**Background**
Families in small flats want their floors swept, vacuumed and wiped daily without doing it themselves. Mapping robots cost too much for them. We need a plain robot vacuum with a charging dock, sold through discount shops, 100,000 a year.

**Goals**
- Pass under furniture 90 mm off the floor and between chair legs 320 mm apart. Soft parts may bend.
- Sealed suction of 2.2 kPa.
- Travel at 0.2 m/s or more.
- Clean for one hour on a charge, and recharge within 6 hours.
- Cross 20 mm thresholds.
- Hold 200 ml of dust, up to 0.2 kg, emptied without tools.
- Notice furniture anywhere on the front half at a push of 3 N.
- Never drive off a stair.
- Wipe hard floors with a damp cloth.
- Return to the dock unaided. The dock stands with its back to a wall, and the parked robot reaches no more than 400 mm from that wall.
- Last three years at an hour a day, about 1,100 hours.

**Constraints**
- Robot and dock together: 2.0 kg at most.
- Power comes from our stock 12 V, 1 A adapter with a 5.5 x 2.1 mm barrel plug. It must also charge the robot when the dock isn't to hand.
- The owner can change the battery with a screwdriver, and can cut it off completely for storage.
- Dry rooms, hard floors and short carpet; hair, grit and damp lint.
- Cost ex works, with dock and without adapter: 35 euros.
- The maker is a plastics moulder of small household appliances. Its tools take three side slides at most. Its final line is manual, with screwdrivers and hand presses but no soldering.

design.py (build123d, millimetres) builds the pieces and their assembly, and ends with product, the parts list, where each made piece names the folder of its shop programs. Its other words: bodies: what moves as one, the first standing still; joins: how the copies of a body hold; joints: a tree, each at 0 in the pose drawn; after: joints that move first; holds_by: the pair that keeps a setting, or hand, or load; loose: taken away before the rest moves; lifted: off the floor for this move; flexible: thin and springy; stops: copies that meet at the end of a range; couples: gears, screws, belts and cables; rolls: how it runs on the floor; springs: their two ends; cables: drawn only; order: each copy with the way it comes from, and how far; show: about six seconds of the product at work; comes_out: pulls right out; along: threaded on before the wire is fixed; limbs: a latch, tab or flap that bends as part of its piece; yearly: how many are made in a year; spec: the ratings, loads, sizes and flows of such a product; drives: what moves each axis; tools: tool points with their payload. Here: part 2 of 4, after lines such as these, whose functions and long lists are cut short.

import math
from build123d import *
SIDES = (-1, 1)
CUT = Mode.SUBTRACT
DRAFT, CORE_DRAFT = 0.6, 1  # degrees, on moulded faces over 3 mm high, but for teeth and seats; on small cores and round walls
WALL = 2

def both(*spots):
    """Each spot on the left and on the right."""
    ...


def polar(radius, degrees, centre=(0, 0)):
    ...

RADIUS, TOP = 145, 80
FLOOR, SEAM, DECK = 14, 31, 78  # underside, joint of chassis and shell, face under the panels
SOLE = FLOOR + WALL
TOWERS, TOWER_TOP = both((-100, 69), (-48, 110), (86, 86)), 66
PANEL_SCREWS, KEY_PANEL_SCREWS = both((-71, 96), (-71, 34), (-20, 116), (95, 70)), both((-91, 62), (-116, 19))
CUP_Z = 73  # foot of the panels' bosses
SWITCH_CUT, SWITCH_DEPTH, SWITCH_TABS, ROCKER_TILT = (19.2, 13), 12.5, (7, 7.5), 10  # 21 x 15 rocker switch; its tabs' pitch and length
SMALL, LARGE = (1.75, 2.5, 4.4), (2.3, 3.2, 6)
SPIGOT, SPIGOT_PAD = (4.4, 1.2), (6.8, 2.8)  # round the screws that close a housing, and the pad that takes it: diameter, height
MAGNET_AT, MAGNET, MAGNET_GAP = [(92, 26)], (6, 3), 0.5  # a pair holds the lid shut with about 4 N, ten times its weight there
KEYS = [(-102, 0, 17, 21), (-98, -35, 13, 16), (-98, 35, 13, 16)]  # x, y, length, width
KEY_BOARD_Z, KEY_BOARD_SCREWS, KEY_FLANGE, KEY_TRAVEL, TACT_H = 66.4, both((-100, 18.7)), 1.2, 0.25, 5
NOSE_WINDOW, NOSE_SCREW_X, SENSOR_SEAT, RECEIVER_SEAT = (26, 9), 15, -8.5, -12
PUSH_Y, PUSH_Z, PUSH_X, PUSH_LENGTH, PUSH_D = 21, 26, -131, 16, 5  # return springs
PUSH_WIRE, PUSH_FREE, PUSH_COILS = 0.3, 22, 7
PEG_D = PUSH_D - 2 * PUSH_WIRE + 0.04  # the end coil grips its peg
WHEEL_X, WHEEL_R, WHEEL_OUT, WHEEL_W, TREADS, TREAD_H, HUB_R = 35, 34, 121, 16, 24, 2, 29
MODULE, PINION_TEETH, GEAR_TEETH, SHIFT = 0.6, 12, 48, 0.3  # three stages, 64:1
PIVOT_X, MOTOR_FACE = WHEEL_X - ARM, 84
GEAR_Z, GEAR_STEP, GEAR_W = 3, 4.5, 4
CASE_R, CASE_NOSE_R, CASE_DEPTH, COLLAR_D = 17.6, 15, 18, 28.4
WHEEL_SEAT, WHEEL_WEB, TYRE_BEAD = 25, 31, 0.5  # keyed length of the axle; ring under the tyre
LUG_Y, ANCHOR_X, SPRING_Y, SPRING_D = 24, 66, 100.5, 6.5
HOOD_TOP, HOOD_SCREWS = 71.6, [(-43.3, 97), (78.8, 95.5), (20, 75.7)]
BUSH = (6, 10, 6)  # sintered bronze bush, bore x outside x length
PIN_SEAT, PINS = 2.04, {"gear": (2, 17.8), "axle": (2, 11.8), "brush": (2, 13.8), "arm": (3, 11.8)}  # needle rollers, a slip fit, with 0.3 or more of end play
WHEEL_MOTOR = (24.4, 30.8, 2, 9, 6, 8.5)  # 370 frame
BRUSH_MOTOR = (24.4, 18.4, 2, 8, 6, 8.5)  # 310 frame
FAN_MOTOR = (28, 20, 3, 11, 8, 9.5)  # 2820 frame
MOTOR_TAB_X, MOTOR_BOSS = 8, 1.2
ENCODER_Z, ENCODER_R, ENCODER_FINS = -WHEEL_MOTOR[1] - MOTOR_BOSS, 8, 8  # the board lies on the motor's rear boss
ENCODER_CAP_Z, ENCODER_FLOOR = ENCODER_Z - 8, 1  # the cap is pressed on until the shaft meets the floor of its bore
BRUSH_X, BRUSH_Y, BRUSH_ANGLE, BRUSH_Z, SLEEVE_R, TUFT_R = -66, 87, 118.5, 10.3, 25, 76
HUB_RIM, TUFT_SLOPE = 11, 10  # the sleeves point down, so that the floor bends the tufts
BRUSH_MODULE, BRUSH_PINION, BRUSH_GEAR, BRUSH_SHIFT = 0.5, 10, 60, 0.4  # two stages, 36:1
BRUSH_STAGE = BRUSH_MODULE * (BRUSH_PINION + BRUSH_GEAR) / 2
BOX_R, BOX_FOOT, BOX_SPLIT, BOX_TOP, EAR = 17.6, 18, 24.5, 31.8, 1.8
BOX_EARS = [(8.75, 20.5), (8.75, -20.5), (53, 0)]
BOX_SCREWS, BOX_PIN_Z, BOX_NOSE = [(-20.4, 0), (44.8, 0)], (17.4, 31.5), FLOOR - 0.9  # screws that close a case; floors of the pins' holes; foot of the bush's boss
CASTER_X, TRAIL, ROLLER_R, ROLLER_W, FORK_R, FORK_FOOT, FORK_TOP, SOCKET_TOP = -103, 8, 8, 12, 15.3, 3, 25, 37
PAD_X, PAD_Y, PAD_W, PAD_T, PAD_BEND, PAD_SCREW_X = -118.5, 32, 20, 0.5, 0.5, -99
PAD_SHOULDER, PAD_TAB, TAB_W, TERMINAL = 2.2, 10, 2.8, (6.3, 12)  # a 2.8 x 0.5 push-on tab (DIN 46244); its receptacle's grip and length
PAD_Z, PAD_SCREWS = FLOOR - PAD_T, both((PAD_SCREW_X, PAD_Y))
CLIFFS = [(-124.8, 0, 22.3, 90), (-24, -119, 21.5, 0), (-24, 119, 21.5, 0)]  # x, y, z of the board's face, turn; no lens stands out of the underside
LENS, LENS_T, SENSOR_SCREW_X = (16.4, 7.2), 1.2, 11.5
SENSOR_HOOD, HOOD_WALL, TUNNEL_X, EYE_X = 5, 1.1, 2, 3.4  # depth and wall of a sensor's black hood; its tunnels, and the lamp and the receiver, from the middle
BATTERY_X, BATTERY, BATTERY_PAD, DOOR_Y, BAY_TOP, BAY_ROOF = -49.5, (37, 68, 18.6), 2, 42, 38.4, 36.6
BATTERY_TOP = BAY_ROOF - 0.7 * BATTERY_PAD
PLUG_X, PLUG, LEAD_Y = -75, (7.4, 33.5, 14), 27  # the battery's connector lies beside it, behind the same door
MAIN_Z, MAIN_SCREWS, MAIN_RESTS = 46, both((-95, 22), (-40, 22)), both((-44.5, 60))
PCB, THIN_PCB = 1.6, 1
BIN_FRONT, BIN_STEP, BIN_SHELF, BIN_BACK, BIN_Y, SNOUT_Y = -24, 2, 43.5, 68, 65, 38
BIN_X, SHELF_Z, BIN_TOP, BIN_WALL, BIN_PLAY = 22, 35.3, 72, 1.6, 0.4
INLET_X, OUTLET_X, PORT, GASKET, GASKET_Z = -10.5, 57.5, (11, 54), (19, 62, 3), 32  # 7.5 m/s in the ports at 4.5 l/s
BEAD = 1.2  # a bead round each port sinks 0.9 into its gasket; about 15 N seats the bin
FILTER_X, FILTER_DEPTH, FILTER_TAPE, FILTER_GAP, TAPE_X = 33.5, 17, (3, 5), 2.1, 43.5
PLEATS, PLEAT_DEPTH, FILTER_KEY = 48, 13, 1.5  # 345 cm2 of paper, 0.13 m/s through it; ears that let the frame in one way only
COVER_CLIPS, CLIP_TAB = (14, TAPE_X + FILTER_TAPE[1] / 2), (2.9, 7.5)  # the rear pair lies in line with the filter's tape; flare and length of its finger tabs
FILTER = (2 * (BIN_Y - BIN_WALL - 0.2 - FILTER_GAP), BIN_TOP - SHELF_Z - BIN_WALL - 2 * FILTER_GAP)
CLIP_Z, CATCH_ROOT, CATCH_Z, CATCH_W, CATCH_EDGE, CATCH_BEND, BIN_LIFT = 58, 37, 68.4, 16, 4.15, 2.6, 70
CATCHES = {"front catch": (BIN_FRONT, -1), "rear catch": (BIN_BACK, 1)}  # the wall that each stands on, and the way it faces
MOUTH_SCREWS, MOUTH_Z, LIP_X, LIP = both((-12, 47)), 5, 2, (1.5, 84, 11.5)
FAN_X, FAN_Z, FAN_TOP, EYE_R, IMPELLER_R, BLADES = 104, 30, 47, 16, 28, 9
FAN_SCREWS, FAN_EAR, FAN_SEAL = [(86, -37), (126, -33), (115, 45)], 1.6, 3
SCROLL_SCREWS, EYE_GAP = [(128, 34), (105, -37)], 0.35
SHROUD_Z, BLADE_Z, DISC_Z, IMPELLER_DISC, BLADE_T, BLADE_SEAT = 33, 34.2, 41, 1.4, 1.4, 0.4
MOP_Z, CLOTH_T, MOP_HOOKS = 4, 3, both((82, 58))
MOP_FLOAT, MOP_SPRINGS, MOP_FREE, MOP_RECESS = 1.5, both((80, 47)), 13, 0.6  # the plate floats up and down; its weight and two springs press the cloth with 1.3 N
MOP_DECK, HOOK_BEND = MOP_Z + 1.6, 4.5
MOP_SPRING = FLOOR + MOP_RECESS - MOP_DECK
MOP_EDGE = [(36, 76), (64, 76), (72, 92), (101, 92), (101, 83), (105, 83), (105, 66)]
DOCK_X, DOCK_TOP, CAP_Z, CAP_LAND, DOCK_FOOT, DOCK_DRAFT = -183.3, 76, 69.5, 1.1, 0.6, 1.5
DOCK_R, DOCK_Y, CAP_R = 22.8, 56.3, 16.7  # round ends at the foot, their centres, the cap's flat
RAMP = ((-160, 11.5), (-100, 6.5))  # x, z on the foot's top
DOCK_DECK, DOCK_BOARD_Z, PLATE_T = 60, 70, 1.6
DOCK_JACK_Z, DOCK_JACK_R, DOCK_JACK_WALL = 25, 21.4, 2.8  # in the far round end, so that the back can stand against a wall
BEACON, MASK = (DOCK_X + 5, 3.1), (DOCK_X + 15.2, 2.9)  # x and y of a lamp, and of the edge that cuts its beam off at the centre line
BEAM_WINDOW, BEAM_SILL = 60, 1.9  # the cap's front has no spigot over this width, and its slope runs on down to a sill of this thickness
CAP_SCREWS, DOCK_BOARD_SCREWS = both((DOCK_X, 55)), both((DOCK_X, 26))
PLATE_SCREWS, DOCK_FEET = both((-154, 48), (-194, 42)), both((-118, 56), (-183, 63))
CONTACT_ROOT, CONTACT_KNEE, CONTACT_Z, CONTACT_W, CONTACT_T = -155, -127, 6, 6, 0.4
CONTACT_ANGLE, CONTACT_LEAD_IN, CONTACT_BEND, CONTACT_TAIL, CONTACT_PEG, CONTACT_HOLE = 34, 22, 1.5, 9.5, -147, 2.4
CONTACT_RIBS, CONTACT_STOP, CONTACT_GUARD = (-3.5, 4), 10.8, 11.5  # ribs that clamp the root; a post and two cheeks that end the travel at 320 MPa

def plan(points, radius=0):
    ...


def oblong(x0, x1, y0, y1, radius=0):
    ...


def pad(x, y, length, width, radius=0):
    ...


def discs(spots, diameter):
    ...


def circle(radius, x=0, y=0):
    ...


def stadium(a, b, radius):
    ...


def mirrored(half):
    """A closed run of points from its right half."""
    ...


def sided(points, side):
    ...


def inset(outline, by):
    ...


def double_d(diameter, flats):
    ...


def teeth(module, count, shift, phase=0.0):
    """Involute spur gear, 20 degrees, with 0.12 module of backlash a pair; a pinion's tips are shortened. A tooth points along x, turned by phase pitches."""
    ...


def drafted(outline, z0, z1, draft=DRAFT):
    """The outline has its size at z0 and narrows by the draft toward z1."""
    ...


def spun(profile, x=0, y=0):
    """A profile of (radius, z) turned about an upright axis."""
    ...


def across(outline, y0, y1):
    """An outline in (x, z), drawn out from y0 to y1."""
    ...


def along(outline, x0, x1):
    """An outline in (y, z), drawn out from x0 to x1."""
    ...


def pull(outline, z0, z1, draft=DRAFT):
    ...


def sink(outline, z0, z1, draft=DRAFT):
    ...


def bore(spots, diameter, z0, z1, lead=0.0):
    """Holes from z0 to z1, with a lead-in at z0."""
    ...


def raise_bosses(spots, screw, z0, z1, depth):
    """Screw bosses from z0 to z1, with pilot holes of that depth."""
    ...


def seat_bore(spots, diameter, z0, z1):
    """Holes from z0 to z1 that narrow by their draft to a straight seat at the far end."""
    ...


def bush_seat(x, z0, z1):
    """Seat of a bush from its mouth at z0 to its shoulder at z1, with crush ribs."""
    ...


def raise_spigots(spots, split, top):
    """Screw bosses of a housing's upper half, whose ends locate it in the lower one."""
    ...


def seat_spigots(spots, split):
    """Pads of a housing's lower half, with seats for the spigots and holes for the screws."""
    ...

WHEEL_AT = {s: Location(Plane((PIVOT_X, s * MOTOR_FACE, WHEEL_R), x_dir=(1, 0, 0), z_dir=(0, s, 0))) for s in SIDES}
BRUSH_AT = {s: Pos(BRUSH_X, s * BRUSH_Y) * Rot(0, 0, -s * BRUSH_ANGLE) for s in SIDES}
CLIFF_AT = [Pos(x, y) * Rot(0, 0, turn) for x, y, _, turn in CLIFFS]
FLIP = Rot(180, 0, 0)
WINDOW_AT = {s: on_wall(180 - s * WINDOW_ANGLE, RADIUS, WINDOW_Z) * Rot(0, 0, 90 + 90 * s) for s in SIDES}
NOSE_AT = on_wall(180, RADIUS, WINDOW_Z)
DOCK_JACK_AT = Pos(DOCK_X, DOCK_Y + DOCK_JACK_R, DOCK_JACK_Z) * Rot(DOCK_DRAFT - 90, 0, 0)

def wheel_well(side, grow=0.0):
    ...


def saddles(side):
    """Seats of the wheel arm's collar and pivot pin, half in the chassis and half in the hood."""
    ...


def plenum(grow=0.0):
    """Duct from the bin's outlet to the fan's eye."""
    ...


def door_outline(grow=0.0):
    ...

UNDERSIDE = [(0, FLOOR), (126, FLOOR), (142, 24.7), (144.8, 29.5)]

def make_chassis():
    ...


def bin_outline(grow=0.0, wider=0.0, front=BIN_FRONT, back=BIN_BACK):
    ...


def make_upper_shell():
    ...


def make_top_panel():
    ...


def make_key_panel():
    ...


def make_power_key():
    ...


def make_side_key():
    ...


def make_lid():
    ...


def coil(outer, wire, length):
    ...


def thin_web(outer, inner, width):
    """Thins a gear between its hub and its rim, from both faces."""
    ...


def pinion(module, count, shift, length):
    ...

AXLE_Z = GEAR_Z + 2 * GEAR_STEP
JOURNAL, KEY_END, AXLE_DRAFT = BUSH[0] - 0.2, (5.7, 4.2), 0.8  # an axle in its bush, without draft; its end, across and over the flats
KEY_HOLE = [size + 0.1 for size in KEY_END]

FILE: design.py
def make_wheel_axle_gear():
    with BuildPart() as gear:
        pull(teeth(MODULE, GEAR_TEETH, -SHIFT, 0.5), 0, GEAR_W, 0)
        thin_web(11.6, 3.8, GEAR_W)
        pull(circle(3.8), GEAR_W, CASE_DEPTH - AXLE_Z - 0.1)
        pull(circle(JOURNAL / 2), CASE_DEPTH - AXLE_Z - 0.1, WHEEL_SEAT - AXLE_Z, 0)
        pull(double_d(*KEY_END), WHEEL_SEAT - AXLE_Z, WHEEL_WEB - AXLE_Z, AXLE_DRAFT)
        bore([(0, 0)], 2.1, 0, 7.5, 0.2)
        bore([(0, 0)], SMALL[0], WHEEL_WEB - AXLE_Z, WHEEL_WEB - AXLE_Z - 8.2, 0.3)
    return gear.part


WHEEL_MID = WHEEL_OUT - WHEEL_W / 2 - MOTOR_FACE
HUB_FACE = mirrored([(HUB_R - 0.1, -WHEEL_W / 2), (HUB_R, -0.9), (HUB_R + TYRE_BEAD - 0.1, -0.7), (HUB_R + TYRE_BEAD, 0)])  # its bead keys the tyre


def make_wheel_hub():
    web, seat, half = WHEEL_WEB - WHEEL_MID, WHEEL_SEAT - WHEEL_MID, WHEEL_W / 2
    with BuildPart() as hub:
        add(spun([*HUB_FACE, (HUB_R - 1.6, half), (HUB_R - 1.8, web + WALL), (0, web + WALL), (0, seat), (4.9, seat), (5, web), (HUB_R - 1.8, web), (HUB_R - 1.6, -half)]))
        pull(circle(6) - circle(4.4), web + WALL, half - 1)
        add([Rot(0, 0, 60 * k) * drafted(oblong(5.3, HUB_R - 1, -0.7, 0.7), web + WALL, half - 1) for k in range(6)])
        sink(double_d(*KEY_HOLE), seat, web, AXLE_DRAFT)  # the flats carry the torque; the screw only keeps the wheel on
        bore([(0, 0)], SMALL[1], web, web + WALL)
    return hub.part


def make_tyre():
    """Moulded over the hub."""
    half, land = WHEEL_W / 2, WHEEL_R - TREAD_H
    block = oblong(land - 1, WHEEL_R + 1, -2.2, 2.2) & circle(WHEEL_R)
    with BuildPart() as tyre:
        add(spun([(land - 0.1, -half), (land, 0), (land - 0.1, half), *HUB_FACE[::-1]]))
        add([Rot(0, 0, 360 / TREADS * (k + (s < 0) / 2)) * drafted(block, 0, s * half) for s in SIDES for k in range(TREADS)])
    return tyre.part


def make_encoder_cap():
    with BuildPart() as cap:
        pull(circle(ENCODER_R + 0.5), 0, 1.2)
        pull(circle(2.2), 1.2, 5.5)
        add([Rot(0, 0, 360 / ENCODER_FINS * k) * drafted(pad(ENCODER_R - 0.1, 0, 1, 3), 1.2, 5.1) for k in range(ENCODER_FINS)])
        bore([(0, 0)], 1.96, 5.5, ENCODER_FLOOR, 0.2)
    return cap.part


def wheel_hood(side):
    screws = sided(HOOD_SCREWS, side)
    with BuildPart() as hood:
        pull(wheel_well(side, 1.7), WHEEL_R, HOOD_TOP)
        pull(discs(screws, 7) + [stadium(screw, inward, 3.5) for screw, inward in zip(screws, sided([(-36, 97), (71, 95.5), (20, 84)], side))], WHEEL_R, WHEEL_R + WALL)
        sink(wheel_well(side), WHEEL_R, HOOD_TOP - 1.6)
        pull(oblong(WHEEL_X - 6, WHEEL_X - 4, side * (MOTOR_FACE - 1), side * (MOTOR_FACE + 8.5)), HOOD_TOP - 1.6, WHEEL_R + CASE_R - 0.1)  # upper stop of the arm
        pull(circle(3.6, ANCHOR_X, side * SPRING_Y) - circle(2, ANCHOR_X, side * SPRING_Y), HOOD_TOP - 1.6, HOOD_TOP - 9.5)  # keeps the spring on its anchor
        add(saddles(side), mode=CUT)
        bore(screws, LARGE[1], WHEEL_R, WHEEL_R + WALL)
    return hood.part


def make_left_wheel_hood():
    return wheel_hood(-1)


def make_right_wheel_hood():
    return wheel_hood(1)


# Side brushes

def box_outline(grow=0.0):
    return stadium((0, 0), (BRUSH_STAGE, 0), BOX_R + grow) + stadium((BRUSH_STAGE, 0), (2 * BRUSH_STAGE, 0), 14.4 + grow)


def box_ears():
    return stadium(*BOX_EARS[:2], 3) + stadium((2 * BRUSH_STAGE, 0), BOX_EARS[2], 3)


def make_brush_case():
    floor, inner = BOX_FOOT + 1.6, BOX_SCREWS[1:]
    with BuildPart() as case:
        pull(box_outline(), BOX_SPLIT, BOX_FOOT, CORE_DRAFT)
        pull(box_ears(), BOX_SPLIT, BOX_SPLIT - EAR)
        sink(box_outline(-1.5), BOX_SPLIT, floor, CORE_DRAFT)
        pull(circle(6.9), BOX_FOOT, BOX_NOSE, CORE_DRAFT)
        bush_seat(0, floor, FLOOR)
        bore([(0, 0)], BUSH[0] + 1.6, FLOOR, BOX_NOSE)
        pull(circle(2.2, BRUSH_STAGE), BOX_FOOT, BOX_PIN_Z[0] - 1)
        pull(circle(2.2, BRUSH_STAGE), floor, floor + 0.4)
        bore([(BRUSH_STAGE, 0)], PIN_SEAT, floor + 0.4, BOX_PIN_Z[0], 0.2)
        pull(discs(inner, SPIGOT_PAD[0] + 0.3), floor, BOX_SPLIT, CORE_DRAFT)
        seat_spigots(BOX_SCREWS, BOX_SPLIT)
        sink(discs(inner, 4.8), BOX_FOOT, BOX_SPLIT - SPIGOT_PAD[1], CORE_DRAFT)
        bore(BOX_EARS, SMALL[1], BOX_SPLIT, BOX_SPLIT - EAR)
    return case.part


def make_brush_case_top():
    roof, motor = BOX_TOP - 1.8, 2 * BRUSH_STAGE
    with BuildPart() as top:
        pull(box_outline(), BOX_SPLIT, BOX_TOP, CORE_DRAFT)
        pull(box_ears(), BOX_SPLIT, BOX_SPLIT + EAR)
        sink(box_outline(-1.5), BOX_SPLIT, roof, CORE_DRAFT)
        pull(circle(14.1, motor) - circle(BRUSH_MOTOR[0] / 2 + 0.2, motor), BOX_TOP, BOX_TOP + 9, CORE_DRAFT)  # the motor's cup
        pins = [(0, 0), (BRUSH_STAGE, 0)]
        pull(discs(pins, 4.4), roof, BOX_SPLIT + 3.3)
        pull(discs(pins, 4.4), BOX_TOP, BOX_PIN_Z[1] + 1)
        seat_bore(pins, PIN_SEAT, BOX_SPLIT + 3.3, BOX_PIN_Z[1])
        pull(discs(BOX_SCREWS[1:], SPIGOT[0] + 2.1), roof, BOX_SPLIT, CORE_DRAFT)
        raise_spigots(BOX_SCREWS, BOX_SPLIT, roof + 0.2)
        bore([(motor, 0)], BRUSH_MOTOR[4] + 0.1, BOX_TOP, roof, 0.3)
        bore(both((motor, BRUSH_MOTOR[5])), 2.2, BOX_TOP, roof)
        bore(BOX_EARS, SMALL[1], BOX_SPLIT, BOX_SPLIT + EAR)
    return top.part


BRUSH_GEAR_Z, BRUSH_GEAR_W, BRUSH_SEAT = 20.1, 3, 8.5


def make_brush_pinion():
    return pinion(BRUSH_MODULE, BRUSH_PINION, BRUSH_SHIFT, BRUSH_GEAR_W + 1)


def make_brush_gear():
    with BuildPart() as gear:
        pull(teeth(BRUSH_MODULE, BRUSH_GEAR, -BRUSH_SHIFT, 0.5), 0, BRUSH_GEAR_W, 0)
        thin_web(12.4, 3.4, BRUSH_GEAR_W)
        pull(teeth(BRUSH_MODULE, BRUSH_PINION, BRUSH_SHIFT), 0, -4.5, 0)
        bore([(0, 0)], 2.1, BRUSH_GEAR_W, -4.5, 0.2)
    return gear.part


def make_brush_shaft_gear():
    with BuildPart() as gear:
        pull(teeth(BRUSH_MODULE, BRUSH_GEAR, -BRUSH_SHIFT, 0.5), 0, BRUSH_GEAR_W, 0)
        thin_web(12.4, 3.8, BRUSH_GEAR_W)
        pull(circle(JOURNAL / 2), 0, BOX_NOSE - 0.2 - BRUSH_GEAR_Z, 0)
        pull(double_d(*KEY_END), BOX_NOSE - 0.2 - BRUSH_GEAR_Z, BRUSH_SEAT - BRUSH_GEAR_Z, AXLE_DRAFT)
        bore([(0, 0)], 2.1, BRUSH_GEAR_W, BOX_PIN_Z[0] - BRUSH_GEAR_Z, 0.2)
        bore([(0, 0)], SMALL[0], BRUSH_SEAT - BRUSH_GEAR_Z, -5.5, 0.3)
    return gear.part


BRUSH_ARMS = [Rot(0, 0, 120 * k) for k in range(3)]
TUFT_ROOT, TUFT_D, SLEEVE_D = 12, 3.6, 6


def sleeve_z(x):
    return (HUB_RIM - x) * math.tan(math.radians(TUFT_SLOPE))


def slanted(diameter, x0, x1):
    """A round along a sleeve's axis, with upright ends."""
    return Solid.extrude(Plane.YZ.offset(x0) * circle(diameter / 2, 0, sleeve_z(x0)).face(), (x1 - x0, 0, sleeve_z(x1) - sleeve_z(x0)))


def make_brush_hub():
    rim, top, foot, seat = (z - BRUSH_Z for z in (FLOOR - 0.7, BOX_NOSE - 0.2, BRUSH_SEAT - WALL, BRUSH_SEAT))
    with BuildPart() as hub:
        add(spun([(0, foot), (9, foot), (HUB_RIM - 0.2, foot + 1.8), (HUB_RIM, 0), (HUB_RIM - 0.1, rim), (9.2, rim), (9.1, seat), (4.9, seat), (4.8, top), (0, top)]))
        pull(circle(4.5) - circle(2.7), foot, sleeve_z(SLEEVE_R) - SLEEVE_D / 2)  # guards the screw's head
        add([arm * slanted(SLEEVE_D, HUB_RIM - 1, SLEEVE_R) for arm in BRUSH_ARMS])
        add([arm * slanted(TUFT_D, TUFT_ROOT, SLEEVE_R) for arm in BRUSH_ARMS], mode=CUT)
        sink(double_d(*KEY_HOLE), top, seat, AXLE_DRAFT)
        bore([(0, 0)], SMALL[1], seat, foot)
    return hub.part


def make_tuft():
    """A straight bundle of nylon bristles as it lies on the floor, which fans it out and bends its tip up by 2."""
    rows = [(SLEEVE_R + 1.5, 4, 3.9, sleeve_z(SLEEVE_R + 1.5)), (41, 6, 3.6, -5.1), (53, 7.5, 3, -6.7), (65, 9.5, 2.5, -8), (TUFT_R, 12, 2, 1 - BRUSH_Z)]
    with BuildPart() as tuft:
        for x, width, height, z in rows:
            with BuildSketch(Plane.YZ.offset(x)):
                with Locations((0, z)):
                    Ellipse(width / 2, height / 2)
        loft()
        add(slanted(TUFT_D, TUFT_ROOT, SLEEVE_R + 2))
    return tuft.part


# Caster

def axle_pin(side):
    return across(circle(0.98, TRAIL, ROLLER_R), side * (ROLLER_W / 2 - 0.3), side * 45)


def make_caster_fork():
    with BuildPart() as fork:
        add(spun([(0, FORK_TOP), (3.1, FORK_TOP), (3.1, FORK_TOP - 1), (14, FORK_TOP - 1), (FORK_R - 0.2, FORK_TOP - 2), (FORK_R, FORK_FOOT), (FORK_R - 1.6, FORK_FOOT), (FORK_R - 1.8, FORK_TOP - 2.8), (3.7, FORK_TOP - 2.8), (3.6, 17), (0, 17)]))
        sink(oblong(TRAIL, FORK_R + 1, -ROLLER_W / 2 - 1, ROLLER_W / 2 + 1), FORK_FOOT, 2 * ROLLER_R)  # the roller trails out through the ring
        add([drafted(pad(0, s * (ROLLER_W / 2 + 1.3), 32, 2.2), FORK_TOP - 2.8, FORK_FOOT) & drafted(circle(FORK_R - 0.8), FORK_FOOT, FORK_TOP, 0) for s in SIDES])
        add(across(plan([(-20, 17.5), (-3, FORK_FOOT), (-3, 0), (-20, 0)]), -20, 20), mode=CUT)  # the leading side is a skid for thresholds
        bore([(0, 0)], 3.92, FORK_TOP, 17, 0.3)
        add([axle_pin(side) for side in SIDES], mode=CUT)
    return fork.part


def make_caster_roller():
    half = ROLLER_W / 2
    with BuildPart() as roller:
        with BuildSketch(Plane.XZ):
            with BuildLine():
                ThreePointArc((ROLLER_R - 1.4, -half), (ROLLER_R, 0), (ROLLER_R - 1.4, half))
                Polyline((ROLLER_R - 1.4, half), (1.05, half), (1.05, -half), (ROLLER_R - 1.4, -half))
            make_face()
        revolve(axis=Axis.Z)
        for s in SIDES:
            sink(circle(5.3) - circle(2.6), s * half, s)
    return roller.part


STEM = [(0, -20), (1.7, -20), (2, -19.7), (2, 0), (3.5, 0), (3.5, 1.2), (3.2, 1.5), (0, 1.5)]


def make_caster_stem():
    with BuildPart() as stem:
        add(spun(STEM))
    return stem.part


# Air path

def make_suction_mouth():
    face, top, front = FLOOR - 1.6, GASKET_Z - WALL - 0.1, INLET_X - 11
    skid = plan([(front - 16, FLOOR), (front - 16, face), (front, MOUTH_Z), (front + 1.5, MOUTH_Z), (front + 1.5, FLOOR)])
    with BuildPart() as mouth:
        pull(oblong(INLET_X - 14, LIP_X + 5, -44, 44, 2) + stadium(*MOUTH_SCREWS, 3.5), FLOOR, face)
        pull(oblong(front, LIP_X + 3.3, -42, 42, 2), face, MOUTH_Z)
        pull(oblong(LIP_X - 1.8, LIP_X + LIP[0] + 1.8, -43.9, 43.9), face, MOUTH_Z)
        add([across(skid, -50, 50) & drafted(pad(front, y, 40, 1.7), FLOOR, 0) for y in (-39.5, 39.5)])
        sink(oblong(front + 1.6, LIP_X - 1.9, -40, 40, 1), MOUTH_Z, face)
        sink(pad(front, 0, 6, 23), MOUTH_Z, MOUTH_Z + 3)  # gate for crumbs
        # neck up to the bin's inlet
        pull(pad(INLET_X, 0, PORT[0] + 3, PORT[1] + 3, 4.5), FLOOR, top)
        sink(pad(INLET_X, 0, *PORT, 3), top, face)
        add([drafted(oblong(front + 1, LIP_X - 1, y - 0.8, y + 0.8), FLOOR, 9) for y in (-13, 13)])  # guard ribs
        sink(oblong(LIP_X - 0.08, LIP_X + LIP[0] + 0.08, -LIP[1] / 2 - 0.2, LIP[1] / 2 + 0.2), MOUTH_Z, 0.5 + LIP[2])
        bore(MOUTH_SCREWS, SMALL[1], face, FLOOR)
    return mouth.part


def sheet(outline, thickness):
    with BuildPart() as flat:
        extrude(outline, thickness, dir=(0, 0, 1))
    return flat.part


def make_scraper_lip():
    return sheet(pad(0, 0, LIP[2], LIP[1], 1), LIP[0])


def make_air_gasket():
    """Soft open-cell polyurethane foam, under 15 kPa at 40 %, as the fan's seal is."""
    return sheet(pad(0, 0, *GASKET[:2], 3) - pad(0, 0, *PORT, 3), GASKET[2])


def make_fan_seal():
    return sheet(plenum(3.5) - plenum(-1.5), FAN_SEAL)


def make_inlet_flap():
    """Glued along its front edge only; 50 Pa of suction lifts the rest."""
    return sheet(pad(0, 0, 19.5, PORT[1] + 6, 2), 0.5)


def make_dust_bin():
    inner, foot = BIN_Y - BIN_WALL, SOLE + BIN_PLAY
    catch = [(-0.9, CATCH_ROOT), (3.4, CATCH_ROOT), (3.85, CATCH_Z - 3.4), (CATCH_EDGE + 0.8, CATCH_Z - 0.5), (CATCH_EDGE + 0.8, CATCH_Z), (3.9, CATCH_Z),
             (3.75, DECK - 1), (2.1, DECK - 1), (1.45, CATCH_ROOT + 3), (0.95, CATCH_ROOT + 2.4), (0.42, CATCH_ROOT + 3), (0.05, BIN_TOP), (-0.9, BIN_TOP)]
    with BuildPart() as tub:
        add(drafted(bin_outline(), BIN_TOP, foot) - drafted(oblong(-40, BIN_STEP + 0.6, -80, 80) + oblong(BIN_SHELF - 0.2, 90, -80, 80), foot, SHELF_Z))
        add(drafted(bin_outline(-BIN_WALL), BIN_TOP, foot + BIN_WALL)
            - drafted(oblong(-40, BIN_STEP + 0.6 + BIN_WALL, -80, 80) + oblong(BIN_SHELF - 0.2 - BIN_WALL, 90, -80, 80), foot, SHELF_Z + BIN_WALL), mode=CUT)
        for x in (INLET_X, OUTLET_X):
            sink(pad(x, 0, *PORT, 3), SHELF_Z, SHELF_Z + BIN_WALL)
            pull(inset(pad(x, 0, *PORT, 3), -1.4 - BEAD) - inset(pad(x, 0, *PORT, 3), -1.4), SHELF_Z, SHELF_Z - BEAD)
        for side in SIDES:
            # guides of the filter frame, the front one with a step that stops its ears; ledges of the cover's clips
            guide = [(-2.4, inner - 4), (-0.2, inner - 4), (-0.2, FILTER[0] / 2 + 0.2), (FILTER_KEY + 0.3, FILTER[0] / 2 + 0.2), (FILTER_KEY + 0.3, inner + 0.8), (-2.4, inner + 0.8)]
            pull(plan([(FILTER_X + x, side * y) for x, y in guide]), foot + BIN_WALL, BIN_TOP - 8)
            pull(oblong(FILTER_X + FILTER_DEPTH + 0.1, FILTER_X + FILTER_DEPTH + 2, side * (inner - 4), side * (inner + 0.8)), SHELF_Z + BIN_WALL, BIN_TOP - 8)
            add([drafted(oblong(x - 6, x + 6, side * (BIN_Y - 0.8), side * (BIN_Y + 1.25)), BIN_TOP, CLIP_Z + 0.15) for x in COVER_CLIPS])
        # catches that hold the bin down on its gaskets; finger and thumb pinch them in, and lift it
        for x, way in CATCHES.values():
            add(across(plan([(x + way * u, z) for u, z in catch]), -CATCH_W, CATCH_W) & drafted(pad(x, 0, 20, CATCH_W), DECK - 1, SHELF_Z))
    return tub.part


def make_bin_cover():
    top, arm, thick, end = BIN_TOP + BIN_WALL, BIN_Y + 1.5, 1.7, CLIP_Z - 2.5
    grips = oblong(-6, 22, 3, 27, 4) + oblong(-6, 22, -27, -3, 4)
    barb = lambda ramp: ((-1.05, CLIP_Z - ramp), (-0.18, CLIP_Z + ramp / 4), (-0.02, BIN_TOP), (0.5, BIN_TOP), (0.5, end + 0.1), (0.15, end + 0.1), (-1.05, CLIP_Z - 0.5 - ramp / 2))
    (front, rear), (flare, length) = COVER_CLIPS, CLIP_TAB
    tab = ((0, BIN_TOP), (0.2, end), (0.2 + flare, end - length), (thick + flare, end - length + 0.6), (thick + 0.2, end + 0.3), (thick, BIN_TOP))
    with BuildPart() as cover:
        pull(bin_outline() + [pad(x, 0, 16, 2 * (arm + thick)) for x in COVER_CLIPS], BIN_TOP, top)
        pull(bin_outline(-BIN_WALL - 0.15) - bin_outline(-2 * BIN_WALL - 0.15) - pad(rear, 0, FILTER_TAPE[1] + 0.6, 160), BIN_TOP, BIN_TOP - 4)
        pull(pad(FILTER_X + FILTER_DEPTH + 3.5, 0, 1.4, 2 * (BIN_Y - 1.5 * BIN_WALL)), BIN_TOP, BIN_TOP - 12)  # keeps the cover flat on the filter's tape
        pull(inset(grips, -1.5), BIN_TOP, top - 11.5, 3)
        sink(grips, top, top - 10, 3)
        # clips on the bin's ledges: fingertips spread the rear pair by its tabs, and the ramped front pair then lets go
        for side in SIDES:
            beside = lambda section: plan([(side * (arm + u), z) for u, z in section])
            pull(oblong(front - 8, front + 8, side * arm, side * (arm + thick)), BIN_TOP, end)
            add(along(beside(tab), rear - 8, rear + 8) & drafted(pad(rear, 0, 16, 160), BIN_TOP, end - length))
            for x, ramp in zip(COVER_CLIPS, (0.7, 0)):
                add(along(beside(barb(ramp)), x - 4, x + 4))
                sink(oblong(x - 4.4, x + 4.4, side * (arm - 1.3), side * (arm - 0.02)), top, BIN_TOP)
    return cover.part


def make_filter_frame():
    width, height = FILTER
    with BuildPart() as frame:
        pull(pad(0, 0, width, height, 1), FILTER_DEPTH, 0)
        pull(pad(0, 0, width + 2 * FILTER_KEY, 20), FILTER_DEPTH, FILTER_DEPTH - FILTER_KEY)
        pull(oblong(-10, 10, height / 2 - 1.7, height / 2 - 0.2), 0, -8)  # pull tab
        sink(pad(0, 0, width - 3, height - 3, 1), FILTER_DEPTH, 1.5)
        add([drafted(pad(38 * k, 0, 35.5, height - 8, 2), 0, 1.5) for k in (-1, 0, 1)], mode=CUT)
    return frame.part


def make_filter_tape():
    thickness, width = FILTER_TAPE
    return sheet(pad(0, 0, *[size + 2 * thickness for size in FILTER]) - pad(0, 0, *[size - 0.1 for size in FILTER], 1), width)


def make_filter_mesh():
    return sheet(pad(0, 0, 117, FILTER[1] - 4, 2), 0.5)


def make_pleated_filter():
    width, height, folds = FILTER[0] - 3.8, FILTER[1] - 3.5, 2 * PLEATS
    crest = [(width * (k / folds - 0.5), PLEAT_DEPTH * (k % 2)) for k in range(folds + 1)]
    with BuildPart() as pleats:
        add(across(plan([*crest, *[(x, z + 2.2) for x, z in reversed(crest)]]), -height / 2, height / 2))
    return pleats.part


def scroll(grow=0.0, spout=22):
    """The fan's spiral, from the cutwater round to the straight outlet."""
    radius = lambda a: 29.3 + 8.2 * ((a - 120) / 300) ** 1.4 + grow
    at = lambda a: polar(radius(a), a, (FAN_X, 0))
    with BuildSketch() as outline:
        with BuildLine():
            for a in (120, 220, 320):
                ThreePointArc(at(a), at(a + 50), at(a + 100))
            lip = polar(spout, 150, at(420))
            Polyline(at(420), lip, polar(16.5 + grow * 0.7, 240, lip), at(120))
        make_face()
    return outline.sketch


def fan_ears(screws):
    return [stadium(screw, ((screw[0] + FAN_X) / 2, screw[1] / 2), 3.5) for screw in screws]


def make_fan_base():
    with BuildPart() as base:
        pull(scroll(1.7) + plenum(3.5) + pad(OUTLET_X, 0, GASKET[0] + 2, GASKET[1] + 2, 2) + fan_ears(FAN_SCREWS + SCROLL_SCREWS), FAN_Z, GASKET_Z)
        seat_spigots(SCROLL_SCREWS, GASKET_Z)
        sink(circle(EYE_R, FAN_X) + pad(OUTLET_X, 0, *PORT, 3) + discs(FAN_SCREWS, LARGE[1]), FAN_Z, GASKET_Z)
    return base.part


def make_fan_scroll():
    with BuildPart() as housing:
        pull(scroll(1.7), GASKET_Z, FAN_TOP)
        add([drafted(ear, GASKET_Z, GASKET_Z + FAN_EAR) for ear in fan_ears(FAN_SCREWS + SCROLL_SCREWS)])
        raise_spigots(SCROLL_SCREWS, GASKET_Z, GASKET_Z + 5.7)
        sink(scroll(0, 26), GASKET_Z, FAN_TOP - WALL)
        bore([(FAN_X, 0)], FAN_MOTOR[4] + 0.1, FAN_TOP, FAN_TOP - WALL, 0.3)
        bore(both((FAN_X, FAN_MOTOR[5])), 2.2, FAN_TOP, FAN_TOP - WALL)
        bore(FAN_SCREWS, LARGE[1], GASKET_Z, GASKET_Z + FAN_EAR)
    return housing.part


def fan_shaft_section(grow=0.0):
    return circle(FAN_MOTOR[2] / 2 + grow) & oblong(-3, 1 + grow, -3, 3)


def blades(width):
    with BuildSketch() as blade:
        with BuildLine():
            path = ThreePointArc(polar(13, 0), polar(20, -27), polar(IMPELLER_R - 1.8, -46))
        SlotArc(path, width)
    return [Rot(0, 0, 360 / BLADES * k) * blade.sketch for k in range(BLADES)]


def make_impeller():
    height = DISC_Z - BLADE_Z
    with BuildPart() as impeller:
        pull(circle(IMPELLER_R), height, height + IMPELLER_DISC)
        add([drafted(blade, height, 0, CORE_DRAFT) for blade in blades(BLADE_T)])
        pull(circle(3.3), height, 1.8, CORE_DRAFT)
        sink(fan_shaft_section(-0.02), height + IMPELLER_DISC, 1.8, 0)  # the flat drives it; the shaft's diamond knurl keeps it on
    return impeller.part


def make_impeller_shroud():
    seat, eye = BLADE_Z - SHROUD_Z, EYE_R - EYE_GAP
    with BuildPart() as shroud:
        add(spun([(eye - 1.2, -2.5), (eye, -2.5), (eye, 0), (IMPELLER_R, 0), (IMPELLER_R, seat + BLADE_SEAT), (eye - 0.2, seat + BLADE_SEAT), (eye - 1.2, 0)]))
        add([drafted(blade, seat + BLADE_SEAT, seat) for blade in blades(BLADE_T - 0.1)], mode=CUT)  # grooves that locate the blades for welding
    return shroud.part


# Battery, sensors, pads

def make_battery_door():
    with BuildPart() as door:
        pull(door_outline(-0.2), FLOOR, SOLE)
        add([drafted(pad(BATTERY_X, y, BATTERY[0] - 4, 1.2), SOLE, BATTERY_TOP - BATTERY[2]) for y in (-22, 0, 22)])
        add([drafted(pad(PLUG_X, s * (PLUG[1] / 2 + 1), 6, 1.2), SOLE, SOLE + 1.5) for s in SIDES])
        bore(both((BATTERY_X, DOOR_Y)), SMALL[1], FLOOR, SOLE)
    return door.part


def make_battery():
    """Two 18650 cells and their protection board in a shrink sleeve."""
    width, length, height = BATTERY
    with BuildPart() as pack:
        add(across(stadium((height / 2 - width / 2, 0), (width / 2 - height / 2, 0), height / 2), -length / 2, length / 2))
    return pack.part


def make_battery_pad():
    return sheet(pad(0, 0, 16, 56, 3), BATTERY_PAD)


def make_battery_connector():
    """Plug and receptacle, latched together and drawn as one"""
    width, length, height = PLUG
    with BuildPart() as pair:
        pull(oblong(-width / 2, width / 2, length / 2 - 23.9, length / 2), 0, height, 0)
        pull(oblong(1 - width / 2, width / 2 - 1, -length / 2, 0), 0.1, height - 0.1, 0)
    return pair.part


def make_sensor_hood():
    """Opaque, with one tunnel for the lamp and one for the receiver; it reaches from the board to the pane."""
    half = LENS[1] / 2 - HOOD_WALL
    with BuildPart() as hood:
        pull(pad(0, 0, *LENS, 1.5), 0, SENSOR_HOOD)
        pull(oblong(0, SENSOR_SCREW_X + 3, -3, 3, 1), 0, HOOD_WALL)
        add([drafted(oblong(s * TUNNEL_X, s * (LENS[0] / 2 - HOOD_WALL), -half, half, 0.5), 0, SENSOR_HOOD) for s in SIDES], mode=CUT)
        sink(pad(0, 0, 2 * (TUNNEL_X - HOOD_WALL), 2 * half, 0.5), SENSOR_HOOD, HOOD_WALL)
        bore([(SENSOR_SCREW_X, 0)], SMALL[1], 0, HOOD_WALL)
    return hood.part


def make_cliff_lens():
    """A flat pane, located by a rib between the hood's tunnels."""
    with BuildPart() as lens:
        pull(pad(0, 0, LENS[0] - 0.1, LENS[1] - 0.1, 1.5), 0, LENS_T)
        pull(pad(0, 0, 2 * (TUNNEL_X - HOOD_WALL) - 0.2, LENS[1] - 2 * HOOD_WALL - 0.2, 0.5), 0, -1)
    return lens.part


def strip(points, thickness, radius, width):
    """Strip along a line of (x, z) in its middle, with bends of that inside radius."""
    with BuildSketch() as section:
        with BuildLine() as middle:
            FilletPolyline(*points, radius=radius + thickness / 2)
        trace(middle.line, thickness)
    return across(section.sketch, -width / 2, width / 2)


PAD_LINE = [(-4, PAD_T / 2), (PAD_SCREW_X - PAD_X, PAD_T / 2), (PAD_SCREW_X - PAD_X, PAD_TAB)]


def make_charging_pad():
    """Lies flat under the chassis, from its screw to a push-on tab that stands up through a slot."""
    x = PAD_LINE[-1][0]
    with BuildPart() as contact:
        add(strip(PAD_LINE, PAD_T, PAD_BEND, PAD_W))
        add([drafted(oblong(x - 1, x + 1, s * TAB_W / 2, s * PAD_W), PAD_SHOULDER, PAD_TAB, 0) for s in SIDES], mode=CUT)
        bore([(0, 0)], SMALL[1], -1, 1)
    return contact.part


# Mop

def mop_outline(inward=0.0):
    with BuildSketch() as outline:
        with BuildLine():
            Polyline(*sided(MOP_EDGE, -1)[::-1], *MOP_EDGE)
            ThreePointArc(MOP_EDGE[-1], (126, 0), sided(MOP_EDGE, -1)[-1])
        make_face()
    return inset(outline.sketch, inward) if inward else outline.sketch


def make_mop_plate():
    catch = SOLE + MOP_FLOAT
    peg = [(1.1, MOP_DECK), (PEG_D / 2, MOP_DECK), (PEG_D / 2, MOP_DECK + 2), (1.9, MOP_DECK + 3), (1.1, MOP_DECK + 3)]
    with BuildPart() as plate:
        pull(mop_outline(), MOP_Z, MOP_DECK)
        pull(mop_outline() - mop_outline(1.7), MOP_DECK, 24)
        add([drafted(oblong(37, 118, y - 0.7, y + 0.7), MOP_DECK, FLOOR) for y in (-28, 28)])
        add(Pos(0, 0, -MOP_FLOAT) * spun([*UNDERSIDE, (144.8, 40), (0, 40)]), mode=CUT)
        add([spun(peg, x, y) for x, y in MOP_SPRINGS])
        for x, y in MOP_HOOKS:
            side = math.copysign(1, y)
            pull(pad(x, y + side * 0.4, 10, 1.4), MOP_DECK, catch + 3.1)
            add(along(plan([(y + side * u, z) for u, z in ((0.6, MOP_DECK), (1.12, MOP_DECK), (1.24, catch - 0.05), (1.9, catch + 0.6), (1.9, catch + 1), (1.05, catch + 3), (0.6, catch + 3))]), x - 3, x + 3))  # ramped both ways: about 20 N pulls it off
            sink(oblong(x - 3.4, x + 3.4, y + side * 1.12, y + side * 2.4), MOP_Z, MOP_DECK)
    return plate.part


def make_mop_spring():
    return coil(PUSH_D, PUSH_WIRE, MOP_SPRING)


def make_hook_tape():
    return sheet(pad(0, 0, 60, 16, 3), MOP_Z - CLOTH_T)


def make_mop_cloth():
    return sheet(plan(mirrored([(38, 74), (66, 74), (73, 84), (98, 84), (100, 66), (118, 36), (123, 0)]), 5), CLOTH_T)


# Dock

def tower(radius):
    return stadium((DOCK_X, -DOCK_Y), (DOCK_X, DOCK_Y), radius)


def dock_outline(inward=0.0):
    """Tower and foot in plan. The foot's nose is forked, so that the robot's caster stays on the floor"""
    end = lambda s: polar(DOCK_R - inward, s * 82, (DOCK_X, s * DOCK_Y))
    nose = [(-100 - inward, 68 - inward), (-105.5 - inward, 27), (-112 - inward / 2, 18 + inward), (-123 - inward, 18 + inward)]
    foot = plan([end(1), *mirrored(nose), end(-1)])
    with BuildSketch() as outline:
        add(foot)
        fillet([v for v in outline.vertices() if v.X > -130], 3)
        add(tower(DOCK_R - inward))
    return outline.sketch


def ramp(x, under=0.0):
    (x0, z0), (x1, z1) = RAMP
    return z0 + (z1 - z0) * (x - x0) / (x1 - x0) - under


def over_ramp(under=0.0):
    return across(plan([(-215, ramp(-215, under)), (-90, ramp(-90, under)), (-90, TOP), (-215, TOP)]), -90, 90)


def tower_radius(z):
    return DOCK_R - (z - DOCK_FOOT) * math.tan(math.radians(DOCK_DRAFT))


def dock_jack_slide():
    """Spot face and hole of the dock's jack (M8)."""
    x, y, z = DOCK_JACK_AT.position
    outside = DOCK_JACK_AT * drafted(pad(0, 0, 20, 20), 0, 40, 0)
    return across(circle(4.15, x, z), y - DOCK_JACK_WALL - 0.3, y + 30) + (across(circle(5.4, x, z), y - 1, y + 30) & outside)

def make_dock_body():
    plate_top, toe = DOCK_FOOT + PLATE_T, tower_radius(12)
    cove = plan([(0, 8), (toe + 4.5, 8), (toe + 4.5, 16), (0, 16)]) - stadium((toe + 4.3, 15.2), (toe + 4.3, 20), 4.5)
    with BuildPart() as body:
        add(drafted(dock_outline(), DOCK_FOOT, 18, DOCK_DRAFT) - over_ramp())
        pull(tower(DOCK_R), DOCK_FOOT, CAP_Z, DOCK_DRAFT)
        add(Pos(DOCK_X, 0) * across(cove, -DOCK_Y, DOCK_Y))
        add([Pos(DOCK_X, s * DOCK_Y) * Solid.revolve((Plane.XZ * cove).face(), s * 80, Axis.Z) & drafted(dock_outline(0.3), DOCK_FOOT, 18, DOCK_DRAFT) for s in SIDES])
        add(drafted(dock_outline(WALL), DOCK_FOOT, 18, DOCK_DRAFT) - over_ramp(WALL), mode=CUT)
        add(drafted(tower(DOCK_R - WALL), DOCK_FOOT, DOCK_DECK, DOCK_DRAFT) - DOCK_JACK_AT * drafted(pad(0, 0, 30, 90), -DOCK_JACK_WALL, 5, 0), mode=CUT)  # leaves a flat for the jack's nut
        sink(tower(tower_radius(CAP_Z) - 1.6), CAP_Z, DOCK_DECK + WALL)
        raise_bosses(DOCK_BOARD_SCREWS, SMALL, DOCK_DECK + WALL, DOCK_BOARD_Z, 6)
        bore(CAP_SCREWS, SMALL[1], DOCK_DECK, DOCK_DECK + WALL)
        sink(pad(DOCK_SOCKET_X, 0, 14, 36, 3), DOCK_DECK, DOCK_DECK + WALL)  # way to the board's sockets
        pull(oblong(BEACON[0] - 2.6, MASK[0], -0.75, 0.75) + pad(MASK[0], 0, 1.3, 2 * MASK[1] + 0.2), DOCK_DECK + WALL, DOCK_TOP - WALL - 0.5)  # opaque wall and mask between the two beams
        raise_bosses(PLATE_SCREWS[:2], SMALL, ramp(PLATE_SCREWS[0][0], 1), plate_top + WALL, 5.5)
        pull(discs(PLATE_SCREWS[2:], 12), DOCK_DECK, plate_top + WALL, 2)
        sink(discs(PLATE_SCREWS[2:], 8.8), DOCK_DECK + WALL, plate_top + WALL + 6.6, 2)
        bore(PLATE_SCREWS[2:], SMALL[0], plate_top + WALL, plate_top + WALL + 5.3, 0.3)
        for y in (-PAD_Y, PAD_Y):
            slot = CONTACT_W / 2 + 0.5
            cheek = plan([(x, ramp(x, 1)) for x in (CONTACT_KNEE - 1, CONTACT_KNEE + 18)] + [(CONTACT_KNEE + 14, CONTACT_GUARD), (CONTACT_KNEE + 4, CONTACT_GUARD)])
            add([across(cheek, y - 9, y + 9) & drafted(pad(CONTACT_KNEE + 8, y + s * (slot + 0.9), 30, 1.6), 6, CONTACT_GUARD + 1) for s in SIDES])
            sink(oblong(CONTACT_KNEE - 2, CONTACT_KNEE + 19.7, y - slot, y + slot), 4, 12, 0)
            add([drafted(pad(CONTACT_PEG + dx, y, 1.5, 9), ramp(CONTACT_PEG + dx, 1), CONTACT_Z + CONTACT_T) for dx in CONTACT_RIBS])
        add(dock_jack_slide(), mode=CUT)
    return body.part


def make_dock_cap():
    rim = tower_radius(CAP_Z)
    land = CAP_Z + CAP_LAND
    lean = math.degrees(math.atan((rim - CAP_R) / (DOCK_TOP - land)))
    window = oblong(DOCK_X, DOCK_X + rim - BEAM_SILL, -BEAM_WINDOW / 2, BEAM_WINDOW / 2)
    with BuildPart() as cap:
        pull(tower(rim), CAP_Z, land)
        pull(tower(rim), land, DOCK_TOP, lean)
        add(drafted(tower(rim - 1.4), CAP_Z, DOCK_TOP - WALL, lean) & drafted(tower(rim - 2.9) + window, CAP_Z, DOCK_TOP), mode=CUT)  # an even wall, which doesn't bend the beams
        pull(tower(rim - 1.75) - tower(rim - 2.9) - Pos(BEAM_SILL, 0) * window, CAP_Z, CAP_Z - 1.5)
        raise_bosses(CAP_SCREWS, SMALL, DOCK_TOP - WALL, DOCK_DECK + WALL, 7)
    return cap.part


def make_dock_plate():
    top = DOCK_FOOT + PLATE_T
    with BuildPart() as plate:
        pull(dock_outline(WALL + 0.25), DOCK_FOOT, top)
        pull(discs(PLATE_SCREWS, 8.2), top, top + WALL)
        pull(discs(DOCK_FEET, 11.6), top, top + 1.5)
        sink(discs(PLATE_SCREWS, 5.2), DOCK_FOOT, top + 0.4)
        sink(discs(DOCK_FEET, 8.6), DOCK_FOOT, top)
        bore(PLATE_SCREWS, SMALL[1], top, top + WALL)
        for y in (-PAD_Y, PAD_Y):
            add([drafted(pad(CONTACT_PEG + dx, y, 1.3, 8), top, CONTACT_Z) for dx in CONTACT_RIBS])
            pull(circle(1.7, CONTACT_PEG, y), top, CONTACT_Z)
            pull(pad(CONTACT_ROOT + CONTACT_CREST[0] + 0.6, y, 1.4, CONTACT_W - 1), top, CONTACT_STOP)
        pull(discs(both((CONTACT_PEG, PAD_Y)), CONTACT_HOLE - 0.1), CONTACT_Z, CONTACT_Z + 1.6)
    return plate.part


CONTACT_KINK = (CONTACT_BEND + CONTACT_T / 2) * (math.cos(math.radians(CONTACT_ANGLE - CONTACT_LEAD_IN) / 2) / math.cos(math.radians(CONTACT_ANGLE + CONTACT_LEAD_IN) / 2) - 1)
CONTACT_RISE = (PAD_Z - CONTACT_Z - CONTACT_T + CONTACT_KINK) / math.sin(math.radians(CONTACT_ANGLE))
CONTACT_FOOT = (CONTACT_KNEE - CONTACT_ROOT, CONTACT_T / 2)
CONTACT_CREST = polar(CONTACT_RISE, CONTACT_ANGLE, CONTACT_FOOT)
CONTACT_LINE = [(0, CONTACT_T / 2), CONTACT_FOOT, CONTACT_CREST, polar(CONTACT_TAIL, -CONTACT_LEAD_IN, CONTACT_CREST)]


def make_dock_contact():
    with BuildPart() as contact:
        add(strip(CONTACT_LINE, CONTACT_T, CONTACT_BEND, CONTACT_W))
        bore([(CONTACT_PEG - CONTACT_ROOT, 0)], CONTACT_HOLE, -1, 1)
    return contact.part


# Circuit boards, bare: outline, thickness, holes (x, y, diameter)
MAIN_EDGE = mirrored([(-119, 39), (-63, 39), (-63, 66), (-35, 66), (-35, 39), (-30, 39)])
BOARDS = {
    "main": (MAIN_EDGE, PCB, [(x, y, 2.5) for x, y in MAIN_SCREWS]),
    "key": (mirrored([(-110, 43), (-86.5, 43)]), PCB, [(x, y, 2.5) for x, y in KEY_BOARD_SCREWS]),
    "encoder": (mirrored([(-12, 6), (-6, 12), (6, 12), (12, 6)]), THIN_PCB, [(0, 0, 3.6)]),
    "sensor": (mirrored([(-13, 3.6), (SENSOR_SCREW_X + 3.2, 3.6)]), THIN_PCB, [(SENSOR_SCREW_X, 0, 2.5)]),
    "receiver": (mirrored([(-18.5, 7), (18.5, 7)]), THIN_PCB, [(s * NOSE_SCREW_X, 0, 2.5) for s in SIDES]),
    "dock": (mirrored([(DOCK_X - 14, 34), (BEACON[0] + 2, 34), (BEACON[0] + 2, 1.1), (BEACON[0] - 3.2, 1.1)]), PCB, [(x, y, 2.5) for x, y in DOCK_BOARD_SCREWS]),
}
# Keyed sockets on the main board: x, y, turn
SOCKETS = {
    "left wheel": (-40, -52, 90), "right wheel": (-40, 52, 90), "left cliff": (-51, -61.5, 0), "right cliff": (-51, 61.5, 0), "front cliff": (-114, -14, 90),
    "left brush": (-76, -34, 0), "right brush": (-76, 34, 0), "bumper": (-112.7, 21, 270), "pads": (-106, -3, 90), "keys": (-97, 0, 90),
    "battery": (-53, 12, 0), "fan": (-34.5, -9, 90), "switch": (-35.7, 10, 90), "jack": (-34.5, 32, 90),
}
SERIES = {"ZH": (1.5, 4.5), "PH": (2, 6), "PH side": (2, 4.8), "VH": (3.96, 10.9)}  # pitch and height of JST's 1 A, 2 A and 10 A sockets
SOCKET_SERIES = dict.fromkeys(SOCKETS, "PH") | {"battery": "VH", "switch": "VH", "jack": "ZH", "bumper": "PH side"}  # a ZH plug passes its jack's hole and nut
SIDE_MOUTH = 6.25  # from the pins to the mouth of the bumper's socket, which faces the opening in the nose
DOCK_SOCKET_X, DOCK_SOCKETS = DOCK_X - 5.5, {"ZH": 8, "PH": -8}  # y of the jack's and the contacts' socket, under the dock's board
BOARD_CORNER, TAB_HOLE = 1, 2.6
# Where leads are soldered into the small boards
SENSOR_LEAD_X, ENCODER_LEAD_Y, KEY_LEAD_X = -10.5, -9.5, -89
BUMPER_LEAD_Y, WALL_LEAD, CORE_PITCH, KEY_PITCH = -5, (10.5, 5), 1.9, 2.2


def board(name, tabs=()):
    edge, thickness, holes = BOARDS[name]
    with BuildPart() as bare:
        pull(plan(edge, BOARD_CORNER), 0, thickness)
        for x, y, diameter in [*holes, *tabs]:
            bore([(x, y)], diameter, 0, thickness)
    return bare.part


def make_main_board():
    return board("main")


def make_key_board():
    return board("key")


def make_encoder_board():
    return board("encoder", [(s * MOTOR_TAB_X, 0, TAB_HOLE) for s in SIDES])


def make_sensor_board():
    return board("sensor")


def make_receiver_board():
    return board("receiver")


def make_dock_board():
    return board("dock")


# Bought parts

def motor_can(size, through=False):
    """Its face lies on z = 0, the shaft points to +z, the screws lie along y and the terminals along x."""
    diameter, length, shaft, _, boss, screws = size
    r = diameter / 2
    with BuildPart() as can:
        add(spun([(0, MOTOR_BOSS), (boss / 2, MOTOR_BOSS), (boss / 2, 0), (r - 0.8, 0), (r, -0.8), (r, 2.5 - length), (r - 0.5, 2.5 - length), (r - 0.5, -length), (3, -length), (3, -length - MOTOR_BOSS), (0, -length - MOTOR_BOSS)]))
        add([drafted(pad(s * MOTOR_TAB_X, 0, 0.4, 2.4), -length, -length - 3.5, 0) for s in SIDES])
        bore([(0, 0)], shaft + 0.04, MOTOR_BOSS, -length - MOTOR_BOSS if through else 2 - length)
        bore(both((0, screws)), 2, 0, -3.5)
    return can.part


def motor_shaft(size, tail):
    r, end = size[2] / 2, size[3]
    with BuildPart() as shaft:
        add(spun([(0, end), (r - 0.2, end), (r, end - 0.2), (r, tail), (0, tail)]))
    return shaft.part


def make_wheel_motor():
    return motor_can(WHEEL_MOTOR, through=True)


def make_wheel_motor_shaft():
    return motor_shaft(WHEEL_MOTOR, ENCODER_CAP_Z + ENCODER_FLOOR)


def make_brush_motor():
    return motor_can(BRUSH_MOTOR)


def make_brush_motor_shaft():
    return motor_shaft(BRUSH_MOTOR, 2.1 - BRUSH_MOTOR[1])


def make_fan_motor():
    return motor_can(FAN_MOTOR)


def make_fan_motor_shaft():
    with BuildPart() as shaft:
        add(motor_shaft(FAN_MOTOR, 2.1 - FAN_MOTOR[1]))
        sink(oblong(1, 3, -3, 3), FAN_TOP - DISC_Z - IMPELLER_DISC, FAN_MOTOR[3], 0)
    return shaft.part


def screw(diameter, length, head, height, point):
    with BuildPart() as part:
        add(spun([(0, -length), (diameter / 2 - point * 0.5, -length), (diameter / 2, point - length), (diameter / 2, 0), (head / 2, 0), (head / 2, 0.55 * height), (0.33 * head, height), (0, height)]))
        sink(pad(0, 0, 0.55 * head, 0.14 * head) + pad(0, 0, 0.14 * head, 0.55 * head), height, 0.35 * height)
    return part.part


def make_small_screw(length):
    return screw(2.2, length, 4.2, 1.83, 1.76)


def make_large_screw():
    return screw(2.9, 9.5, 5.5, 2.41, 2.3)


def make_motor_screw():
    return screw(2, 4, 4, 1.6, 0.3)


def make_dowel(diameter, length):
    r, c = diameter / 2, diameter / 10
    with BuildPart() as pin:
        add(spun([(0, 0), (r - c, 0), (r, c), (r, length - c), (r - c, length), (0, length)]))
    return pin.part


def make_bush():
    inner, outer, length = BUSH[0] / 2, BUSH[1] / 2, BUSH[2]
    with BuildPart() as bush:
        add(spun([(inner, 0), (outer - 0.3, 0), (outer, 0.3), (outer, length - 0.3), (outer - 0.3, length), (inner, length)]))
    return bush.part


def make_light_barrier():
    """Slotted opto switch; the beam crosses the slot along y."""
    with BuildPart() as fork:
        pull(pad(0, 0, 2.6, 5.5), 0, 4.8, 0)
        sink(pad(0, 0, 3, 3), 1, 4.8, 0)
    return fork.part


def make_tact_switch():
    with BuildPart() as body:
        pull(pad(0, 0, 6, 6), 0, 3.5, 0)
        pull(pad(0, -2.25, 9, 0.7) + pad(0, 2.25, 9, 0.7), 0, 0.3)
        bore([(0, 0)], 3.7, 3.5, 2.7 - KEY_TRAVEL)
    return body.part


def make_tact_button():
    with BuildPart() as button:
        add(spun([(0, 2.7), (1.75, 2.7), (1.75, TACT_H - 0.15), (1.6, TACT_H), (0, TACT_H)]))
    return button.part


def make_master_switch():
    (length, width), (pitch, tab) = SWITCH_CUT, SWITCH_TABS
    end = length / 2 - 0.2
    with BuildPart() as housing:
        pull(pad(0, 0, 21, 15, 1), 0, 2)
        chamfer(housing.faces().sort_by(Axis.Z)[-1].edges(), 0.5)
        pull(pad(0, 0, length - 0.3, width - 0.3), 0, -SWITCH_DEPTH, 0)
        add([across(plan([(s * end, 0.2 - WALL), (s * (end + 0.75), -2.3), (s * end, -8.1)]), -2.9, 2.9) for s in SIDES])
        sink(pad(0, 0, length - 2.3, width - 1.7), 2, -4.6, 0)
        add(across(circle(0.65, 0, 1), 0.4 - width / 2, width / 2 - 0.4), mode=CUT)
        pull(pad(0, 0, 0.8, 4.8) + pad(pitch, 0, 0.8, 4.8), -SWITCH_DEPTH, -SWITCH_DEPTH - tab, 0)
    return housing.part


def make_master_rocker():
    r, half = SWITCH_CUT[0] / 2 - 1.3, SWITCH_CUT[1] / 2 - 1
    tip = 1.3 + r * math.tan(math.radians(ROCKER_TILT))
    with BuildPart() as rocker:
        add(across(circle(r) & plan([(0, 1.3), (r, tip), (r, -2), (-r, -2), (-r, tip)]), -half, half))
        add(across(circle(0.6), -half - 0.55, half + 0.55))
    return rocker.part


def make_magnet():
    return sheet(circle(MAGNET[0] / 2), MAGNET[1])


TIE_Z, TIE_LEAD = -24, 1.25  # on a wheel motor's can; radius of the lead under it


def make_cable_tie():
    r = WHEEL_MOTOR[0] / 2
    lead_at = (0, r + TIE_LEAD)
    lean = math.degrees(math.acos((r - TIE_LEAD) / (r + TIE_LEAD)))
    loop = lambda grow: circle(r + grow) + circle(TIE_LEAD + grow, *lead_at) + plan(
        [polar(r + grow, 90 - lean), polar(TIE_LEAD + grow, 90 - lean, lead_at), polar(TIE_LEAD + grow, 90 + lean, lead_at), polar(r + grow, 90 + lean)])
    with BuildPart() as tie:
        pull(loop(1) - loop(0), -1.25, 1.25)
        pull(oblong(r + 0.1, r + 3.7, -2.5, 2.5, 0.5), -2.35, 2.35, 0)
    return tie.part


def make_dc_jack():
    """Panel socket for a 5.5 x 2.1 barrel plug."""
    with BuildPart() as jack:
        add(spun([(0, -13), (3.25, -13), (3.25, -8), (4, -8), (4, 0), (5, 0), (5, 2), (2.85, 2), (2.85, -7.5), (1, -7.5), (1, 1), (0, 1)]))
    return jack.part


def make_pad_terminal():
    """Push-on receptacle with its crimp barrel; its rolled edges are drawn plain"""
    grip, length = TERMINAL
    with BuildPart() as terminal:
        pull(pad(0, 0, 1.7, TAB_W + 0.9, 0.7), 0, grip + 0.7, 0)
        pull(circle(0.85), grip + 0.7, length, 0)
        sink(pad(0, 0, PAD_T - 0.04, TAB_W + 0.1), 0, grip, 0)
    return terminal.part


def make_jack_nut():
    with BuildPart() as nut:
        with BuildSketch():
            RegularPolygon(6.5, 6, major_radius=False)
            Circle(4, mode=CUT)
        extrude(amount=4)
    return nut.part


def make_rubber_foot():
    with BuildPart() as foot:
        add(spun([(0, 0), (4, 0), (3.35, -2.2), (0, -2.2)]))
    return foot.part


def copies(part, *places):
    return [place * part for place in places]


def down(spots, z):
    """Places of screws that are driven from above."""
    return [Pos(x, y, z) for x, y in spots]


def up(spots, z):
    return [Pos(x, y, z) * FLIP for x, y in spots]


def in_wheels(*places):
    return [WHEEL_AT[s] * place for s in SIDES for place in places]


def in_brushes(*places):
    return [BRUSH_AT[s] * place for s in SIDES for place in places]


TO_X = Rot(0, 90, 0)
FILTER_AT = Location(Plane((FILTER_X, 0, (SHELF_Z + BIN_WALL + BIN_TOP) / 2), x_dir=(0, 1, 0), z_dir=(1, 0, 0)))
SENSOR_AT = [place * Pos(0, 0, cliff[2] + THIN_PCB) * FLIP for place, cliff in zip(CLIFF_AT, CLIFFS)] + [WINDOW_AT[s] * Pos(0, 0, SENSOR_SEAT - THIN_PCB) for s in SIDES]
RECEIVER_AT = NOSE_AT * Pos(0, 0, RECEIVER_SEAT - THIN_PCB)
ENCODER_AT = Pos(0, 0, ENCODER_Z) * FLIP
KEY_SPOTS = [k[:2] for k in KEYS]
HOME = Pos()

if __name__ == "__main__":
    short, long, large = make_small_screw(6.5), make_small_screw(9.5), make_large_screw()
    assembly = Compound(children=[
        make_chassis(),  # Chassis
        make_upper_shell(),  # Upper shell
        *copies(large, *up(TOWERS, TOWER_TOP - WALL)),  # Shell screw
        make_top_panel(),  # Top panel
        make_key_panel(),  # Key panel
        *copies(short, *up(PANEL_SCREWS + KEY_PANEL_SCREWS, CUP_Z - 1.6)),  # Panel screw
        make_lid(),  # Lid
        *copies(make_magnet(), *down(MAGNET_AT, DECK - MAGNET[1]), *down(MAGNET_AT, DECK - 2 * MAGNET[1] - MAGNET_GAP)),  # Lid magnet
        Pos(*KEY_SPOTS[0]) * make_power_key(),  # Power key
        *copies(make_side_key(), *down(KEY_SPOTS[1:], 0)),  # Side key
        Pos(0, 0, KEY_BOARD_Z) * make_key_board(),  # Key board
        *copies(make_tact_switch(), *down(KEY_SPOTS, KEY_BOARD_Z + PCB)),  # Key switch
        *copies(make_tact_button(), *down(KEY_SPOTS, KEY_BOARD_Z + PCB)),  # Key switch button
        *copies(short, *up(KEY_BOARD_SCREWS, KEY_BOARD_Z)),  # Key board screw
